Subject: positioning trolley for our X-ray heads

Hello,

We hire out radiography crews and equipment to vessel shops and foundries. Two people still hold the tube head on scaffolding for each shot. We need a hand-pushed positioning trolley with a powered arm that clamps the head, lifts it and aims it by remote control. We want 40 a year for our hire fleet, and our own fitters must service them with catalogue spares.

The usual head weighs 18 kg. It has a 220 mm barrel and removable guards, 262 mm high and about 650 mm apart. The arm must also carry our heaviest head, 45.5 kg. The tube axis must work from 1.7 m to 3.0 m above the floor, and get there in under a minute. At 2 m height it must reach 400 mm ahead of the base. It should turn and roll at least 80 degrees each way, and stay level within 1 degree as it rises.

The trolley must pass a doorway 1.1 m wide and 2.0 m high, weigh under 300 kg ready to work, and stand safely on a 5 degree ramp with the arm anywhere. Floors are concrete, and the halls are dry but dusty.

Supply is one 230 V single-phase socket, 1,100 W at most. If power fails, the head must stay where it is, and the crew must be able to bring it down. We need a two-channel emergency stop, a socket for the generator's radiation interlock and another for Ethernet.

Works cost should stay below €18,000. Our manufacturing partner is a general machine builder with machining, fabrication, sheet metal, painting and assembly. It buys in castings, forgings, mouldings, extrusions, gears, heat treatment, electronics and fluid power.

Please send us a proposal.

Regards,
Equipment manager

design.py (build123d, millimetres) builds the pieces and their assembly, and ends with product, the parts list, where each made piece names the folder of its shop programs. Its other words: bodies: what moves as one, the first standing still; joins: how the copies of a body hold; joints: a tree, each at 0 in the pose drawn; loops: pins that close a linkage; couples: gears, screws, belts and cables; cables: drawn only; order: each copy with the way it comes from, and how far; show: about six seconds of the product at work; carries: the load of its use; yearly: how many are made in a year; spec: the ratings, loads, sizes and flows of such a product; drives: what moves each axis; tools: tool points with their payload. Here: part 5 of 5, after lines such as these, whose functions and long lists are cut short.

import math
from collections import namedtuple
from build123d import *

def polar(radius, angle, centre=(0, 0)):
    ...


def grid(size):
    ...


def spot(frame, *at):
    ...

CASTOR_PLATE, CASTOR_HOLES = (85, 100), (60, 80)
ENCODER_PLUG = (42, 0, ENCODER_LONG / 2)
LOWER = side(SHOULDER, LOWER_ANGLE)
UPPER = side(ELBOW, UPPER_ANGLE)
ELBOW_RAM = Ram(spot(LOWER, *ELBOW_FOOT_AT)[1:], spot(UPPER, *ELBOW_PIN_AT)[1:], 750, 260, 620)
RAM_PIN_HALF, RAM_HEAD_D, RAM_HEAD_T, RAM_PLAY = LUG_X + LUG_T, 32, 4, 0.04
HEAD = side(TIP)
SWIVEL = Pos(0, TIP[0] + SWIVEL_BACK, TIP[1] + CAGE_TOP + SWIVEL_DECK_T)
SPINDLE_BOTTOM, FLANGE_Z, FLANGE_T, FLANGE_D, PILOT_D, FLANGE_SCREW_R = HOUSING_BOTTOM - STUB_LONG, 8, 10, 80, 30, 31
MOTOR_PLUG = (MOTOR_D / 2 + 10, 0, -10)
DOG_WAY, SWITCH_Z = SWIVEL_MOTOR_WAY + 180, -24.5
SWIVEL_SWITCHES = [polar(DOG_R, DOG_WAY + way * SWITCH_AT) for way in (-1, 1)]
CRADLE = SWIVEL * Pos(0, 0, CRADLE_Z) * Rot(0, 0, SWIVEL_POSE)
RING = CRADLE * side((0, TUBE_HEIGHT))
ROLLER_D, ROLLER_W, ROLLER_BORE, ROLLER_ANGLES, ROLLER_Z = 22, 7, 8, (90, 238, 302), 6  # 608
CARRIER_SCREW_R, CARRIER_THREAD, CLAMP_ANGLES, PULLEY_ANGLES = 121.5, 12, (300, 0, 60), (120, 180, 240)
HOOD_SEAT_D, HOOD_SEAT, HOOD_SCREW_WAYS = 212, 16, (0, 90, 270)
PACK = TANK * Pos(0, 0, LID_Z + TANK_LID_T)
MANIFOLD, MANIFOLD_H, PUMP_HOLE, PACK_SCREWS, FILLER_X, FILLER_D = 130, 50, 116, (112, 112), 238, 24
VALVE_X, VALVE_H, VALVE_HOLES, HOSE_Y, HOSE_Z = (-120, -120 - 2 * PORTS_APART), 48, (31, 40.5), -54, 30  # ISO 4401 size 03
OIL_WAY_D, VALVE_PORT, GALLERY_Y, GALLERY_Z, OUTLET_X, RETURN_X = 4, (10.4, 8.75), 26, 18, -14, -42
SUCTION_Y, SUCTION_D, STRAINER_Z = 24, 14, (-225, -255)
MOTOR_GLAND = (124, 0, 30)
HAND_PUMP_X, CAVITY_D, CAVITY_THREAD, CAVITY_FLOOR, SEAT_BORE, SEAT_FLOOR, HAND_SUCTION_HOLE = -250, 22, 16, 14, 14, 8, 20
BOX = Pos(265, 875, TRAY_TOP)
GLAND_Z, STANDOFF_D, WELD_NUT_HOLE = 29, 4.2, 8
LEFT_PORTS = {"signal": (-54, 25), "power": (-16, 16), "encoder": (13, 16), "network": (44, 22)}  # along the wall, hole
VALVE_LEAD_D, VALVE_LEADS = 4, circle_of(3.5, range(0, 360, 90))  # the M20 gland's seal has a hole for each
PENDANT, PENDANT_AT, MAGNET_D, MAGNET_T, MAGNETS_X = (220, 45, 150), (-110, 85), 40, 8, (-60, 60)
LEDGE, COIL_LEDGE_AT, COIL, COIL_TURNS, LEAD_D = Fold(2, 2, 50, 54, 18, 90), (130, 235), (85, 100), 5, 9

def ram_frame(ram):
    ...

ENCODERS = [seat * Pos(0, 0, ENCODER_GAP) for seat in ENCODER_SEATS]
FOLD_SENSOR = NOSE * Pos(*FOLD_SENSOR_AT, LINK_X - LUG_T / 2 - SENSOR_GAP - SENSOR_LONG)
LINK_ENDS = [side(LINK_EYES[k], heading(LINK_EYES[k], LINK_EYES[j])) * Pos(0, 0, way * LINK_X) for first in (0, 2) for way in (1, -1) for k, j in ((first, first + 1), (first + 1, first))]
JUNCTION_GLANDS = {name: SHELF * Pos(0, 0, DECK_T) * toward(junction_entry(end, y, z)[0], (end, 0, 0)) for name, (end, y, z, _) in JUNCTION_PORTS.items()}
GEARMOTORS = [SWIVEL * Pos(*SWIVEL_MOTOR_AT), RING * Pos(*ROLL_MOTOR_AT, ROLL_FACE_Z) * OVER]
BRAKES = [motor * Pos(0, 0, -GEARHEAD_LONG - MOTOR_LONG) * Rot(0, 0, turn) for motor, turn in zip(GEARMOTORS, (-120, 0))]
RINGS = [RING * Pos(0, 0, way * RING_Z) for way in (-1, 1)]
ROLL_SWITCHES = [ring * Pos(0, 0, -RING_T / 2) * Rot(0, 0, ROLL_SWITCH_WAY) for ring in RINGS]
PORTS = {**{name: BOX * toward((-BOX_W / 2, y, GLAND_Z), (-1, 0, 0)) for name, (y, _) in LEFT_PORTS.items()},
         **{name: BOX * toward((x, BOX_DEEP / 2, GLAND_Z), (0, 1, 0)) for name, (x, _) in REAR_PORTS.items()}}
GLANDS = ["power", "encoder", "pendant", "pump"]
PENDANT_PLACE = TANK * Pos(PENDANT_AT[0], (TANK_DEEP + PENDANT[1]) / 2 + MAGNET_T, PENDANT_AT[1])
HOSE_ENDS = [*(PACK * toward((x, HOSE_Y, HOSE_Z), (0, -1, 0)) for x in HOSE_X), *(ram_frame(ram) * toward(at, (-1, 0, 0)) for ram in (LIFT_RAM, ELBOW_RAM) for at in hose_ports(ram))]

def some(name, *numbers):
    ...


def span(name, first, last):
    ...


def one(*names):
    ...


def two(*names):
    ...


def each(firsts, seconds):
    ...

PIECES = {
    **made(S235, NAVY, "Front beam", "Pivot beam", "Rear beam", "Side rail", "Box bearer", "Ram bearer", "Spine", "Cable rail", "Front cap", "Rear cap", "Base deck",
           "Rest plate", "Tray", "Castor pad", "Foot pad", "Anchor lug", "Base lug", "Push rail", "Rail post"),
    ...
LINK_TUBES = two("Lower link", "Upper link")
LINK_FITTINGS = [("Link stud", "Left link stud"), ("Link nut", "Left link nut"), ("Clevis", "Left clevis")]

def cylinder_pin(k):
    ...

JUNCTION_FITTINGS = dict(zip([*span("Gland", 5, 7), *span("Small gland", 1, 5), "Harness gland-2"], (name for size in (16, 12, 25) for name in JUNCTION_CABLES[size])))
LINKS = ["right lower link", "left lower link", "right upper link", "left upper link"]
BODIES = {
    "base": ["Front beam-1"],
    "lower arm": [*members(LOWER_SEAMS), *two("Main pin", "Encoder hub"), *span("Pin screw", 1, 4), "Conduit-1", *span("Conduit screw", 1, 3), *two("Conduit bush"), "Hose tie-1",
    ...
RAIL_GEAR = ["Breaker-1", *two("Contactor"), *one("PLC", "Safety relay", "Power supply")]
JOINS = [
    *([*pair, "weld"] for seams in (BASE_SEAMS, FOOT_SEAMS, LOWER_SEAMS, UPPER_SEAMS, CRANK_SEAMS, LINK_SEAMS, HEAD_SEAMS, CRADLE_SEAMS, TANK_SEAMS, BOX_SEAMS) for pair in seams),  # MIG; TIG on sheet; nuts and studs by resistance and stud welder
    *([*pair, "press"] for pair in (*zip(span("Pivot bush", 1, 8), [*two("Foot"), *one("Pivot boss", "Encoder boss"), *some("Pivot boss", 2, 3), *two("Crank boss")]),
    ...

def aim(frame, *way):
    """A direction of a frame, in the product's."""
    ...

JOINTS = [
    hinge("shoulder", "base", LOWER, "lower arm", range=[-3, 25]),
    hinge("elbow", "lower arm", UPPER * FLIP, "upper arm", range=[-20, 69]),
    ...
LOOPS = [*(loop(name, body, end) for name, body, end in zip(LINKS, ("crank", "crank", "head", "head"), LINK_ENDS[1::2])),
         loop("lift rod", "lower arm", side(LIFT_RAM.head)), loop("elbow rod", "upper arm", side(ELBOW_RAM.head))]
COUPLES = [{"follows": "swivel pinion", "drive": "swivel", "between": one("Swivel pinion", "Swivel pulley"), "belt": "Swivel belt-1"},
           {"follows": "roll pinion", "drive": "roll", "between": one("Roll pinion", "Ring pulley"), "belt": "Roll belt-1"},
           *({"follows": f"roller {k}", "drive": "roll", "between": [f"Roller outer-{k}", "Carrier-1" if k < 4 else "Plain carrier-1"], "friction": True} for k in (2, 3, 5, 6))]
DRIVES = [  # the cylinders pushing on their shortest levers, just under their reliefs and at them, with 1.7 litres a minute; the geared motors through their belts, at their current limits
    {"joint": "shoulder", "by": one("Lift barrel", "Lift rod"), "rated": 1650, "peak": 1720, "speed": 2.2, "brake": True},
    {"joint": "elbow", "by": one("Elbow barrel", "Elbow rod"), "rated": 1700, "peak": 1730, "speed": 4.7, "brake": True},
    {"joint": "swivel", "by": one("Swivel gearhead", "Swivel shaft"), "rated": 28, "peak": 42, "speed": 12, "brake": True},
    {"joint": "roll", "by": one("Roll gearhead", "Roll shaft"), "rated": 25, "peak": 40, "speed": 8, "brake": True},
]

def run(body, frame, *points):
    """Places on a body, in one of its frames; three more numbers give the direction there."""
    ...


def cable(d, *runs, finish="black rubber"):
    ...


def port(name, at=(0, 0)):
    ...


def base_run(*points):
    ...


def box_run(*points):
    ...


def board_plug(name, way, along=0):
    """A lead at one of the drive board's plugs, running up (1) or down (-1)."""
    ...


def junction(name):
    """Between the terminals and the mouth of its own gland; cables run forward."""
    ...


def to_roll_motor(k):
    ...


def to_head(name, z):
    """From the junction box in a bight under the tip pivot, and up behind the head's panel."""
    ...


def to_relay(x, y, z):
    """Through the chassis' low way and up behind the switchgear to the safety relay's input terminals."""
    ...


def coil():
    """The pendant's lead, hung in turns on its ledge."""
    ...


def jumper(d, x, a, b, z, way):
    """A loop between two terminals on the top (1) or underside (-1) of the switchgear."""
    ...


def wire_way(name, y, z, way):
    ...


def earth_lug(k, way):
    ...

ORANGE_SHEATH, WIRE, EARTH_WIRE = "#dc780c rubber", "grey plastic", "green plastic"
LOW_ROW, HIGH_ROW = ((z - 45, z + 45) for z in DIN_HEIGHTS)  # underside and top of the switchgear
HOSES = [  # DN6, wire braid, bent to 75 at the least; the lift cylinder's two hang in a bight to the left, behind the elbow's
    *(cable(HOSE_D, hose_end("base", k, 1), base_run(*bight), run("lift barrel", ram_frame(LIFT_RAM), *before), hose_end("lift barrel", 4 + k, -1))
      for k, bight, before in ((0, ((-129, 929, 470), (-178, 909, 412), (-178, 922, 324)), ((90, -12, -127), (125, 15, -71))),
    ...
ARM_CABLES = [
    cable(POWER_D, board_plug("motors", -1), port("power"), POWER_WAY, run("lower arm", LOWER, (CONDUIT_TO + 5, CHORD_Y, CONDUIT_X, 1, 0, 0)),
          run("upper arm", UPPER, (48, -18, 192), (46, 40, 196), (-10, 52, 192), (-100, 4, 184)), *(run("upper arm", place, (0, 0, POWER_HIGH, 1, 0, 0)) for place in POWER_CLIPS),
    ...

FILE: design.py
HEAD_CABLES = [
    cable(7, to_head("swivel motor", 30), run("head", HEAD, (215, 215, 62), (325, 234, 80)), run("head", BRAKES[0], (*MOTOR_PLUG, -1, 0, 0)), finish=ORANGE_SHEATH),
    cable(8, to_head("cradle", 0), run("head", SWIVEL, (0, -30, SPINDLE_BOTTOM - 32), (0, 0, SPINDLE_BOTTOM - 4, 0, 0, 1)),
          run("cradle", CRADLE, (0, 0, 9, 0, 0, 1), (2, -26, 35, 0, -1, 0), (20, -52, 62)), to_roll_motor(0)),
    cable(5, junction("fold sensor"), run("upper arm", UPPER, (-1215, 84, 42), (-1320, 88, 46), (-1385, 135, 42)), run("upper arm", FOLD_SENSOR, (0, -20, -18), (0, 0, 0, 0, 0, 1))),
    cable(5, to_head("swivel encoder", -22), run("head", HEAD, (180, 215, 8)), run("head", ENCODERS[2], (*ENCODER_PLUG, -1, 0, 0))),
    *(cable(4, to_head(name, z), run("head", HEAD, way), run("head", SWIVEL, (*at, SWITCH_Z, 0, 0, 1)))
      for name, z, at, way in zip(("rear switch", "front switch"), (-36, -11), SWIVEL_SWITCHES, ((255, 230, -70), (178, 205, 50)))),
    *(cable(4, run("cradle", switch, (172, 14, -12, 0, 1, 0)), run("cradle", ring, *((*polar(r, angle), -8) for r, angle in ((170, 200), (178, 224)))),
            run("cradle", ring, (-104, -160, -14), (-82, -250, -12)), run("cradle", RING, *way, (56, -293, z), (98, -250, z)), to_roll_motor(k))
      for k, switch, ring, z, way in zip((1, 2), ROLL_SWITCHES, RINGS, (27, 49), (((-60, -280, -96), (-54, -294, -60), (-54, -295, -10), (-20, -295, 40), (18, -295, 38)), ((-50, -286, 68), (10, -295, 56))))),
]
PUMP_WAY = [*port("pump"), *base_run((300, 1012, 250), (280, 1012, 420), (240, 1020, 478), (165, 1072, 490)), *run("base", PACK * Pos(0, 0, MANIFOLD_H), (*MOTOR_GLAND, 0, 0, 1))]
BASE_CABLES = [
    cable(9, box_run((55, -41, LOW_ROW[0], 0, 0, -1)), PUMP_WAY),
    *(cable(VALVE_LEAD_D, board_plug("valves", -1, 10.5 - 7 * k), port("valves", VALVE_LEADS[k]), base_run(*((across + 5 * k, 1008, z) for across, z in ((222, 240), (200, 360), (110, 490), (-70, 620)))),
            run("base", PACK, (x + 8, way * 20 - 35, MANIFOLD_H + 120), (x, way * 62, MANIFOLD_H + 78, 0, 0, -1)))
      for k, (way, x) in enumerate(each((-1, 1), VALVE_X))),
    cable(LEAD_D, port("pendant"), base_run((198, 1004, 250), (185, 995, 425), (180, 1014, 468), (170, 1050, 476), (166, 1170, 476), (174, 1206, 470), (196, 1212, 430)), coil(),
          run("base", PENDANT_PLACE, (PENDANT[0] / 2 + 50, 16, -28), (PENDANT[0] / 2, 0, 20, -1, 0, 0))),
]
PENDANT_CORES = run("base", PORTS["pendant"], (0, 0, -10, 0, 0, -1))  # the lead's sheath ends inside its gland
BOX_WIRES = [
    cable(6, PENDANT_CORES, box_run((-53, 50, 44), (-38, 30, 43), (-28, 8, 43)), to_relay(26, 0, -4), finish="yellow plastic"),  # eight cores: both stop channels and both contacts of the release key
    cable(4, PENDANT_CORES, box_run((-62, 56, 43, 0, 0, 1), (-48, 52, 100)), board_plug("screen", 1), finish=WIRE),  # four cores: the screen's supply and bus
    cable(4, box_run((-45, LEFT_PORTS["signal"][0], GLAND_Z, 1, 0, 0), (-32, -24, 44)), to_relay(38, 4, 3), finish="yellow plastic"),  # four cores of the harness: the fold sensor
    cable(3, earth_lug(3, 1), box_run((16, 52, 25)), PUMP_WAY, finish=EARTH_WIRE),  # the pump lead's earth core, within its sheath to the motor's earth terminal
    cable(6, run("base", PORTS["mains"], (0, 0, -12, 0, 0, -1)), box_run((35, 46, LOW_ROW[0], 0, 0, 1))),  # inlet to breaker
    cable(3, run("base", PORTS["mains"], (0, 4, -12, 0, 0, -1)), box_run((20, 60, 40)), earth_lug(0, -1), finish=EARTH_WIRE),
    # Frame and hood, the latter with a bight that lets it lift off; each lead has a lug of its own on the chassis stud
    cable(3, earth_lug(1, 1), box_run((50, 25, 14), (20, 66, 26)), earth_lug(0, -1), finish=EARTH_WIRE),
    cable(3, earth_lug(2, 1), box_run((-48, 72, 250), (-36, 72, 272), (-24, 72, 250), (-24, 71, 95), (-18, 72, 80), (-4, 72, 79), (3, 63, 72), (2, 66, 56)), earth_lug(0, -1), finish=EARTH_WIRE),
    jumper(4, 40, 46, 5, LOW_ROW[1], 1), jumper(4, 25, 5, -41, LOW_ROW[0], -1),  # breaker, then both contactors in series
    jumper(4, 30, 51, 0, HIGH_ROW[1], 1),  # safety relay to PLC
    *(cable(3, box_run((50, a, HIGH_ROW[0], 0, 0, -1), (50, (a + b) / 2, 190), (50, b, LOW_ROW[1], 0, 0, -1)), finish=WIRE) for a, b in ((48, 15), (-25, -41))),  # contactor coils
    cable(4, box_run((15, 42, LOW_ROW[1], 0, 0, 1)), wire_way("rear", 3, 3, -1), box_run((-50, 22, HIGH_ROW[0], 0, 0, 1)), finish=WIRE),  # breaker to power supply
    cable(3, box_run((-48, -16, HIGH_ROW[0], 0, 0, -1)), wire_way("front", 2, 3, 1), box_run((25, -36, HIGH_ROW[0], 0, 0, 1)), finish="red plastic"),  # 24 V to PLC
    cable(4, box_run((-34, -52, HIGH_ROW[0], 0, 0, -1)), board_plug("supply", -1), finish="red plastic"),
    cable(3, box_run((34, 46, HIGH_ROW[0], 0, 0, -1), (34, 20, 185), (24, -10, 184)), wire_way("front", 0, -3, -1), board_plug("stop", -1), finish="red plastic"),  # safety relay to RUN
    cable(4, box_run((20, 18, HIGH_ROW[0], 0, 0, -1)), wire_way("rear", -3, -1, -1), board_plug("PLC", -1), finish=WIRE),

    cable(6, box_run((-45, LEFT_PORTS["signal"][0], GLAND_Z, 1, 0, 0)), board_plug("harness", 1), finish=WIRE),
    cable(4, run("base", PORTS["interlock"], (0, 0, -12, 0, 0, -1)), box_run((14, 60, 66), (14, 71, 100), (14, 71, 175), (14, 54, HIGH_ROW[0], 0, 0, 1)), finish=WIRE),
    cable(4, run("base", PORTS["network"], (0, 0, -24, 0, 0, -1)), box_run((-34, 14, 54)), wire_way("low", -4, 3, 1),
          box_run((14, -55, 62), (14, -71, 100), (14, -71, 175), (14, -54, HIGH_ROW[0], 0, 0, 1)), finish="blue plastic"),
]
CABLES = HOSES + ARM_CABLES + HEAD_CABLES + BASE_CABLES + BOX_WIRES

# ---- Order of assembly
UP, DOWN, RIGHT, LEFT, FRONT, REAR = (0, 0, 1), (0, 0, -1), (1, 0, 0), (-1, 0, 0), (0, -1, 0), (0, 1, 0)


def put(names, way=UP, travel=100):
    return {"put": [names] if isinstance(names, str) else list(names), "from": way, "travel": travel}


def lead(names, *moves):
    """It leaves its place by several straight moves: (direction, distance)."""
    return {"put": [names] if isinstance(names, str) else list(names), "path": [tuple(Vector(way) * far) for way, far in moves]}


def singly(names, way=UP, travel=100):
    return [put(name, way, travel) for name in names]


def sideways(right, left, travel=100):
    return [put(right, RIGHT, travel), put(left, LEFT, travel)]


def radially(angle):
    return aim(RING, *polar(1, angle), 0)


def group(name, *steps):
    return {"group": name, "steps": list(steps)}


def earthing(k):
    return [f"{name}-{k}" for name in ("Earth lock washer", "Earth lug", "Earth nut")]


def lay_belt(name):
    return {"put": [name], "in_place": "wound"}  # an endless belt is laid on slack, and its motor drawn back in its slots


def pin_cylinder(k, *ways):
    moves = (RIGHT, 2 * RAM_PIN_HALF + 1), (LEFT, 10), (LEFT, 25)
    return [lead(name, move, *((way, 180) for way in ways)) for name, move in zip(cylinder_pin(k), moves)]


ARM_UP, ARM_DOWN, ARM_ON = aim(LOWER, 0, 1, 0), aim(LOWER, 0, -1, 0), aim(LOWER, 1, 0, 0)
BOOM_UP, BOOM_DOWN, BOOM_ON, RAM_OUT = aim(UPPER, 0, 1, 0), aim(UPPER, 0, -1, 0), aim(LINK_ENDS[4], 1, 0, 0), aim(ram_frame(ELBOW_RAM), 1, 0, 0)
TUBE_RIGHT, TUBE_LEFT, TUBE_FRONT = aim(RING, 0, 0, 1), aim(RING, 0, 0, -1), aim(RING, -1, 0, 0)

WELD_BASE = [
    put(one("Front beam", "Pivot beam", "Rear beam")), put(two("Side rail")), put(one("Box bearer", "Ram bearer")), put(one("Spine", "Cable rail")),
    put(two("Front cap", "Rear cap", "Base lug")), put(span("Castor pad", 1, 4), DOWN), put("Base deck-1"), put(two("Anchor lug"), REAR),
    group("tray", put("Tray-1"), put(span("Weld nut", 1, 8), DOWN), put("Weld stud-1")), put("@tray"),
    put(["Rest plate-1", *two("Foot pad", "Rail post", "Cable clip")]), put("Push rail-1")]
WELD_LOWER_ARM = group(
    "lower arm", put(two("Lower chord")), put([*span("Upright", 1, 8), *two("Heel brace", "Neck brace")], ARM_DOWN), put(two("Lower keel"), ARM_DOWN),
    put(span("Pivot block", 1, 4), ARM_UP), put([*some("Rung", 1, 3, 4), *two("Ram rung")], ARM_DOWN), put(two("Ram bracket"), ARM_UP, 220), put([*span("Bracket rib", 1, 4), "Web-1", "Cable clip-6"], ARM_DOWN),
    put(span("Cable clip", 3, 5), ARM_UP), put(["Rung-2", "Ram bridge-1"], ARM_UP), put("Hose clamp-1", ARM_ON), put("Apron-1", ARM_UP), put(two("Cable hook"), LEFT),
    put(["Gusset-1", *span("Conduit clip", 1, 3)], RIGHT), put("Conduit-1", ARM_ON, 900), put(span("Conduit screw", 1, 3), RIGHT),
    put("Conduit bush-1", aim(LOWER, -1, 0, 0)), put("Conduit bush-2", ARM_ON))
WELD_UPPER_ARM = group(
    "upper arm", put(two("Upper chord", "Upper keel")), put(two("Nose chord"), FRONT), *sideways(some("End cap", 1, 3, 5, 7), some("End cap", 2, 4, 6, 8)),
    put(span("Upper rung", 4, 5), BOOM_DOWN), put("Shelf-1", BOOM_UP),
    put(span("Upper rung", 1, 3), BOOM_UP), put(one("Ram beam", "Nose rung"), RIGHT, 400), put(two("Arm lug", "Stop pad"), BOOM_DOWN), *sideways("Right side-1", "Left side-1"), *sideways(two("Pivot boss"), ["Encoder boss-1", "Pivot boss-3"]),
    put(["Cable clip-7", "Sensor lug-1"], BOOM_UP), put(span("Cable hook", 3, 5), LEFT), put("Fold sensor-1", LEFT, 60), *sideways(*two("Sensor nut"), 35),
    put(some("Pivot bush", 3, 5), LEFT, 30), put(some("Pivot bush", 4, 6), RIGHT, 30), put(span("Grease nipple", 3, 6), aim(UPPER, 1, 0, 0), 15),
    group("junction box", put("Junction box-1"), *(put(fitting, aim(JUNCTION_GLANDS[name], 0, 0, 1), 20) for fitting, name in JUNCTION_FITTINGS.items())),
    put("@junction box", BOOM_UP, 130), put(two("Junction screw"), BOOM_UP), put([*two("Junction nut"), *span("Power clip", 1, 3)], BOOM_DOWN))
MAKE_LINKS = [
    group(name, put(LINK_TUBES[k]), *(put(f"{part}-{k + 1}", aim(LINK_ENDS[2 * k + end], -1, 0, 0)) for parts in LINK_FITTINGS for end, part in enumerate(parts)))
    for k, name in enumerate(LINKS)]
MAKE_CRANK = group(
    "crank", put("Crank tube-1"), *sideways(*two("Crank boss")), *sideways(*two("Stop horn")), *sideways(*two("Crank plate")),
    *sideways(["Pivot bush-7", *some("Link bush", 3, 5)], ["Pivot bush-8", *some("Link bush", 4, 6)]), put("Grease nipple-7", REAR),
    put(["@right upper link", "@left upper link"], BOOM_ON), put("Crank spacer-1", DOWN), put("Crank pin-1", LEFT, 260), put(some("E-clip", 7, 8), FRONT, 20))
WELD_HEAD = group(
    "head", put(span("Cage post", 1, 4)), put(span("End cap", 9, 12), DOWN), put([*two("Cage rail"), *span("Rung", 6, 7)], DOWN), put(some("Rung", 8, 9)), put(two("Head stay"), DOWN), put(two("Head brow"), FRONT),
    put(two("Head post"), FRONT), put("Rung-5", DOWN), put(some("Pivot block", 5, 6), DOWN), put(two("Head lug"), DOWN), put("Head panel-1", FRONT), put("Cage side-1", RIGHT),
    put("Cable hook-6", REAR), put("Swivel deck-1"), put(two("Stop pin")), put("Link bush-7", LEFT, 20), put("Link bush-8", RIGHT, 20))
# No ball takes a press force: the spacer, on a dolly, backs the top inner ring as the spindle goes in, and the lower bearing is pressed on both rings
MAKE_HOUSING = group(
    "housing", put("Spindle housing-1"), put(one("Spindle bearing outer", "Spindle bearing inner")), put("Bearing spacer-1", DOWN), put("Spindle-1", UP, 150),
    put(["Spindle bearing outer-2", "Spindle bearing inner-2"], DOWN), put("Spindle nut-1", DOWN), put("Spindle bush-1", DOWN), put("Spindle bush-2"),
    put("Stator coupling-3", DOWN), put(some("Coupling screw", 5, 6), DOWN))
MAKE_SWIVEL_DRIVE = group(
    "swivel drive", put(one("Swivel gearhead", "Swivel motor", "Swivel brake", "Swivel shaft")), put("Swivel motor plate-1"), put(span("Gearhead screw", 1, 4)),
    put("Key-1", aim(GEARMOTORS[0], 1, 0, 0), 10), put("Swivel pinion-1"), put("Pinion screw-1", aim(GEARMOTORS[0], 1, 0, 0)))
MAKE_CRADLE = [
    group("cradle", put("Cradle base-1"), put([*span("Cradle leg", 1, 4), "Roll motor plate-1"]), put("Stop dog-1", DOWN), put(two("Cradle ring")),
          put(two("Roll stop"), TUBE_LEFT), put("Cradle hook-1", TUBE_RIGHT))]
# The endless roll belt goes in between the carriers before the ties close the cage; to change it, the ties come out
FIT_CRADLE = [
    put("@cradle"), put(span("Flange screw", 1, 6), UP, 30), put(span("Roller spacer", 1, 6), TUBE_LEFT, 20), put(one("Carrier", "Plain carrier"), TUBE_LEFT, 60),
    *(lead([f"Roller outer-{k}", f"Roller inner-{k}"], (radially(angle), 8), (TUBE_LEFT, 30), (radially(away), 200))
      for k, (angle, away) in enumerate(2 * list(zip(ROLLER_ANGLES, (90, 180, 0))), 1)), put(span("Roller screw", 1, 6), TUBE_LEFT, 25),
    put([*two("Flag"), "Roll dog-1"], TUBE_LEFT, 15), put(two("Flag screw", "Dog screw"), TUBE_LEFT, 25), put("Ring pulley-1"), put(span("Pulley screw", 1, 3), TUBE_RIGHT, 25),
    put(one("Roll gearhead", "Roll motor", "Roll brake and encoder", "Roll shaft"), TUBE_RIGHT), put(span("Gearhead screw", 5, 8), TUBE_LEFT, 20),
    put("Key-2", aim(GEARMOTORS[1], 1, 0, 0), 10), put("Roll pinion-1", TUBE_LEFT, 40), put("Pinion screw-2", aim(GEARMOTORS[1], 1, 0, 0), 15), lay_belt("Roll belt-1"),
    put(two("Clamp saddle"), TUBE_RIGHT, 30),
    *(step for k, angle in enumerate(CLAMP_ANGLES, 1) for step in (group(f"tie {k}", put(f"Carrier tie-{k}"), put(f"Runner-{k}", TUBE_RIGHT, 110)), put(f"@tie {k}", radially(0), 150))),
    put(span("Long saddle screw", 1, 3), TUBE_LEFT, 80), put(span("Saddle screw", 1, 3), TUBE_RIGHT, 70), put(some("Clamp liner", 1, 3), TUBE_FRONT, 20),
    put(two("Roll switch"), TUBE_LEFT, 20), put(span("Roll switch screw", 1, 4), TUBE_LEFT, 45),
    *(group(f"strap {k}", put(f"Clamp strap-{k}"), put(f"Clamp liner-{2 * k}", radially(0))) for k in (1, 2)), put(["@strap 1", "@strap 2"], TUBE_FRONT, 200), put(span("Thumb screw", 1, 4), TUBE_FRONT),
    *(put(f"Tie bar-{k}", radially(angle)) for k, angle in enumerate((90, 160, 20), 1)), put(some("Tie screw", 1, 3, 5), TUBE_RIGHT, 25), put(some("Tie screw", 2, 4, 6), TUBE_LEFT, 25)]
MAKE_TANK = [
    group("tank", put("Tank floor-1"), put("Drain socket-1", DOWN), *singly([*two("Tank wall"), "Tank rim-1"]), put(span("Ledge", 1, 3), REAR), put("Drain plug-1", DOWN)),
    group("power pack", put("Tank lid-1"), put("Pump manifold-1"), put(span("Pack screw", 1, 4), DOWN), put(one("Pump motor", "Motor shaft")), put(span("Motor screw", 1, 4), DOWN), put("Pump coupling-1", DOWN),
          put(one("Gear pump", "Pump shaft"), DOWN), put(two("Pump screw"), DOWN), put(one("Return filter", "Suction pipe"), DOWN), put(one("Hand pump", "Pump lever")),
          put(two("Solenoid valve")), put(span("Valve screw", 1, 8)), put("Filler cap-1")),
    group("pendant", put(one("Pendant", "Stop button")), put(two("Pendant magnet"), FRONT))]
PORT_FITTINGS = [*zip(span("Gland", 1, 4), span("Gland nut", 1, 4), GLANDS), ("Interlock socket-1", "Gland nut-5", "interlock"), ("Mains inlet-1", "Gland nut-6", "mains"),
                 ("Valve gland-1", "Valve gland nut-1", "valves"), ("Harness gland-1", "Harness gland nut-1", "signal"), ("Network socket-1", "Network socket nut-1", "network")]
MAKE_BOX = [
    group("plinth", *singly(one("Plinth floor", "Plinth", "Plinth front", "Box rim", "Box gasket")),
          *(step for fitting, lock_nut, name in PORT_FITTINGS for step in (
              put(fitting, aim(PORTS[name], 0, 0, 1), 30),
              lead(lock_nut, (aim(PORTS[name], 0, 0, -1), 45), (tuple(BOX.position - PORTS[name].position)[:2], 0.2), (UP, 80))))),
    group("hood", put("Hood wall-2"), put("Flanged stud-1", FRONT), *singly(earthing(3), FRONT), put("Hood wall-1"), put("Hood top-1")),
    group("chassis", put("Chassis-1"), put(span("Standoff", 1, 4), LEFT), *sideways(two("Top-hat rail"), "Top-hat rail-3"), *sideways(span("Rail screw", 1, 4), span("Rail nut", 1, 4)),
          put(span("Chassis bush", 1, 3), RIGHT), put("Drive board-1", LEFT), put(span("Board screw", 1, 4), LEFT), put(two("Earth stud"), LEFT), *singly(earthing(1) + earthing(4), RIGHT))]
ORDER = [
    *WELD_BASE,
    *(put([f"Fixed castor-{k}", f"Front wheel-{k}"], DOWN) for k in (1, 2)), *(put([f"Castor top-{k}", f"Swivel fork-{k}", f"Rear wheel-{k}"], DOWN) for k in (1, 2)),
    *(lead(f"Castor bolt-{k}", (DOWN, 13), (at, 2)) for k, at in enumerate(4 * grid(CASTOR_HOLES), 1)),
    put("Link bush-1", LEFT, 20), put("Link bush-2", RIGHT, 20),
    group("stand", put("Foot bar-1"), *sideways(*two("Foot")), put("Pivot bush-1", LEFT, 30), put("Pivot bush-2", RIGHT, 30), put(two("Grease nipple"))),
    put(two("Foot dowel")), put("@stand"), put(span("Foot washer", 1, 4)), put(span("Foot screw", 1, 4)),
    *MAKE_TANK, put("@tank"), put(span("Tank screw", 1, 4)), put("Tank gasket-1"), put("@power pack", UP, 280), put(span("Lid screw", 1, 12), UP, 20), put("@pendant"),
    put(one("Lift barrel", "Lift rod")), *pin_cylinder(1, UP), put(span("Hose end", 1, 4), FRONT, 30), put(some("Hose end", 5, 6), aim(HOSE_ENDS[4], 0, 0, 1), 30),
    *MAKE_BOX, put("@plinth"), put(two("Box screw")), *singly(earthing(2)), put("@chassis"), put(some("Box screw", 3, 4), UP, 320), *(lead(row, (RIGHT, 6), (UP, 250)) for row in (RAIL_GEAR[:3], RAIL_GEAR[3:5])), put("Power supply-1", LEFT, 20),
    *sideways("Long hood spacer-1", "Short hood spacer-1"), put("@hood", UP, 250), *sideways(*two("Hood screw"), 15),
    WELD_LOWER_ARM, put("@lower arm"), put(two("Shim pack")), put("Main pin-1", RIGHT, 430), put(two("Pin screw"), ARM_UP), *pin_cylinder(2, DOWN),
    put(one("Elbow barrel", "Elbow rod"), RAM_OUT, 200), put("Elbow rod eye-1", RAM_OUT), *pin_cylinder(3, ARM_UP), put(some("Hose end", 7, 8), aim(HOSE_ENDS[6], 0, 0, 1), 30), put("Hose tie-1", ARM_UP),
    *MAKE_LINKS, put(["@right lower link", "@left lower link"], ARM_ON, 1400), MAKE_CRANK, put("@crank", ARM_ON), WELD_UPPER_ARM, put("@upper arm", BOOM_ON, 1500),
    put(some("Shim pack", 3, 4, 7, 8), REAR), put("Main pin-2", RIGHT, 430), put(some("Pin screw", 3, 4), ARM_UP), *pin_cylinder(4, FRONT, UP),
    put(some("Link pin", 1, 3), LEFT, 40), put(some("Link pin", 2, 4), RIGHT, 40), put(span("E-clip", 1, 4), FRONT, 15),
    WELD_HEAD, put("@head"), put(some("Shim pack", 5, 6), FRONT), put("Tip pin-1", RIGHT, 400), put(some("Pin screw", 5, 6), DOWN), put("Link pin-5", LEFT, 40), put("Link pin-6", RIGHT, 40), put(some("E-clip", 5, 6), FRONT, 15),
    MAKE_HOUSING, put("@housing", UP, 150), put(span("Housing screw", 1, 4)),
    put(two("Swivel switch")), put(two("Switch nut")), lead(some("Switch nut", 3, 4), (DOWN, 40), (REAR, 300)), put("Swivel pulley-1"),
    MAKE_SWIVEL_DRIVE, put("@swivel drive"), lay_belt("Swivel belt-1"), put(span("Motor plate screw", 1, 3)),
    put(two("Stator coupling"), LEFT), put(span("Coupling screw", 1, 4), LEFT), *(put([f"Encoder-{k}", f"Encoder hub-{k}"], LEFT) for k in (1, 2)), put(span("Encoder screw", 1, 4), LEFT),
    *(lead(names, (DOWN, 110), (REAR, 400)) for names in (["Encoder-3", "Encoder hub-3"], some("Encoder screw", 5, 6))),
    *MAKE_CRADLE, *FIT_CRADLE,
    group("tube head", put("Tube barrel-1"), put("Anode hood-1", TUBE_LEFT), *(put(f"Anode hood screw-{k}", radially(way)) for k, way in enumerate(HOOD_SCREW_WAYS, 1)),
          put("Beam window-1", TUBE_FRONT), put("Tube cap-1", TUBE_RIGHT), put([*span("Cap screw", 1, 4), "Tube fittings-1"], TUBE_RIGHT)),
    put("@tube head", TUBE_LEFT, 480),
    put(["Guard-1", *two("Grip")], TUBE_LEFT), put(["Guard-2", *some("Grip", 3, 4)], TUBE_RIGHT), put(span("Guard screw", 1, 4), TUBE_LEFT), put(span("Guard screw", 5, 8), TUBE_RIGHT),
]

product = {
    "name": "Positioning trolley for an X-tube head",
    "yearly": 40,
    "pieces": PIECES, "bodies": BODIES, "joins": JOINS, "joints": JOINTS, "loops": LOOPS, "couples": COUPLES, "drives": DRIVES,
    "tools": [{"on": "Clamp saddle-1", "at": spot(RING, 0, 0, 0), "payload_kg": 45.5}],  # the heaviest head; the clamp drawn takes a barrel of 220
    "carries": [{"on": two("Clamp saddle"), "newtons": 270}],  # what the 45.5 kg head weighs more than the one drawn
    # Oil: tank, strainer, gear pump, pressure gallery with the relief valve, two valves, four hoses, each cylinder's double pilot-operated
    #   check valve, which locks both its sides; back by the other hose, the return gallery and the filter to below the oil's level.
    #   The cylinders' own reliefs limit the force also when the other cylinder, or a snag, drives the arm against a locked one.
    #   Without power, the hand pump draws by its own pipe and feeds the pressure gallery behind the gear pump's check valve:
    #   with an override button held in, it opens the pilot checks and moves either arm up or down, 2 or 3 mm of rod a stroke.
    # Rails: 230 V 10 A from the mains inlet through the breaker; 24 V 6.3 A from the power supply, fused on the drive board;
    #   RUN, the same 24 V behind the safety relay's contacts; SENSORS, 24 V 1.5 A. One axis moves at a time.
    # Pump motor, 230 V 4.8 A: breaker and both contactors in series, three-core pump lead, whose earth core has a stud of its own on the chassis.
    #   The safety relay feeds both coils, the second through a relay output of the PLC, so that the pump runs only while an arm moves.
    # Four valve coils, 0.75 A each: switches Q1 to Q4 on RUN, plug J5, a lead each.
    # Swivel and roll motors: H-bridges U1 and U2; their brakes, 0.25 A: Q5 and Q6. Plug J4, the orange cable, the junction box, a lead each.
    #   The bridges limit them to 0.96 and 0.70 A: 14.6 and 7.2 N m at the gearheads, 610 and 320 N in belts that bear 660 and 330.
    # Four encoders on SENSORS and the PLC's RS-485 bus: shoulder by its own lead to J7; elbow, swivel and roll by the junction box and the harness to J6.
    # Four limit switches on SENSORS and PLC inputs: junction box, harness, J6; those of the roll share the roll motor's lead.
    # Pendant, 12 cores: four for its screen to J8; four for the stop button and enabling switch, in series in the pendant, and four for the release key
    #   straight to the safety relay. When the enabling switch is gripped again, the PLC waits for a new jog.
    # Stop circuit, two channels, past board and PLC: the fold sensor's outputs (junction box, harness), the stop button, the enabling switch and the interlock socket
    #   lie in series at the safety relay, which drops both contactors and RUN: the pump stops, the valves centre and the brakes close.
    #   The release key, while it is held, bridges the fold sensor alone; the PLC then takes only the jogs that raise the elbow or lower the shoulder.
    # The tube head is fed by its own controller
    "cables": CABLES,
    "order": ORDER,
    "show": [{"move": {"shoulder": 22, "elbow": 55}, "seconds": 2}, {"move": {"swivel": -70, "roll": -60}, "seconds": 1.5},
             {"move": {"swivel": 50, "roll": 45}, "seconds": 1.5}, {"move": {"shoulder": 0, "elbow": 0, "swivel": 0, "roll": 0}, "seconds": 2}],
    "spec": {"grams": 234000, "volts": 230, "watts": 1100,  # the mass is an estimate: 216 kg without oil, and the tube head
             "flows": [{"of": "oil", "bar": 140, "bore": 3, "in": spot(PACK, *at, STRAINER_Z[1]), "out": spot(PACK, x - VALVE_PORT[0], 0, MANIFOLD_H - 5)}  # proof pressure: twice the pump's relief
                       for at, x in (*each([(0, SUCTION_Y)], VALVE_X), ((HAND_PUMP_X, 0), VALVE_X[1]))]},
}
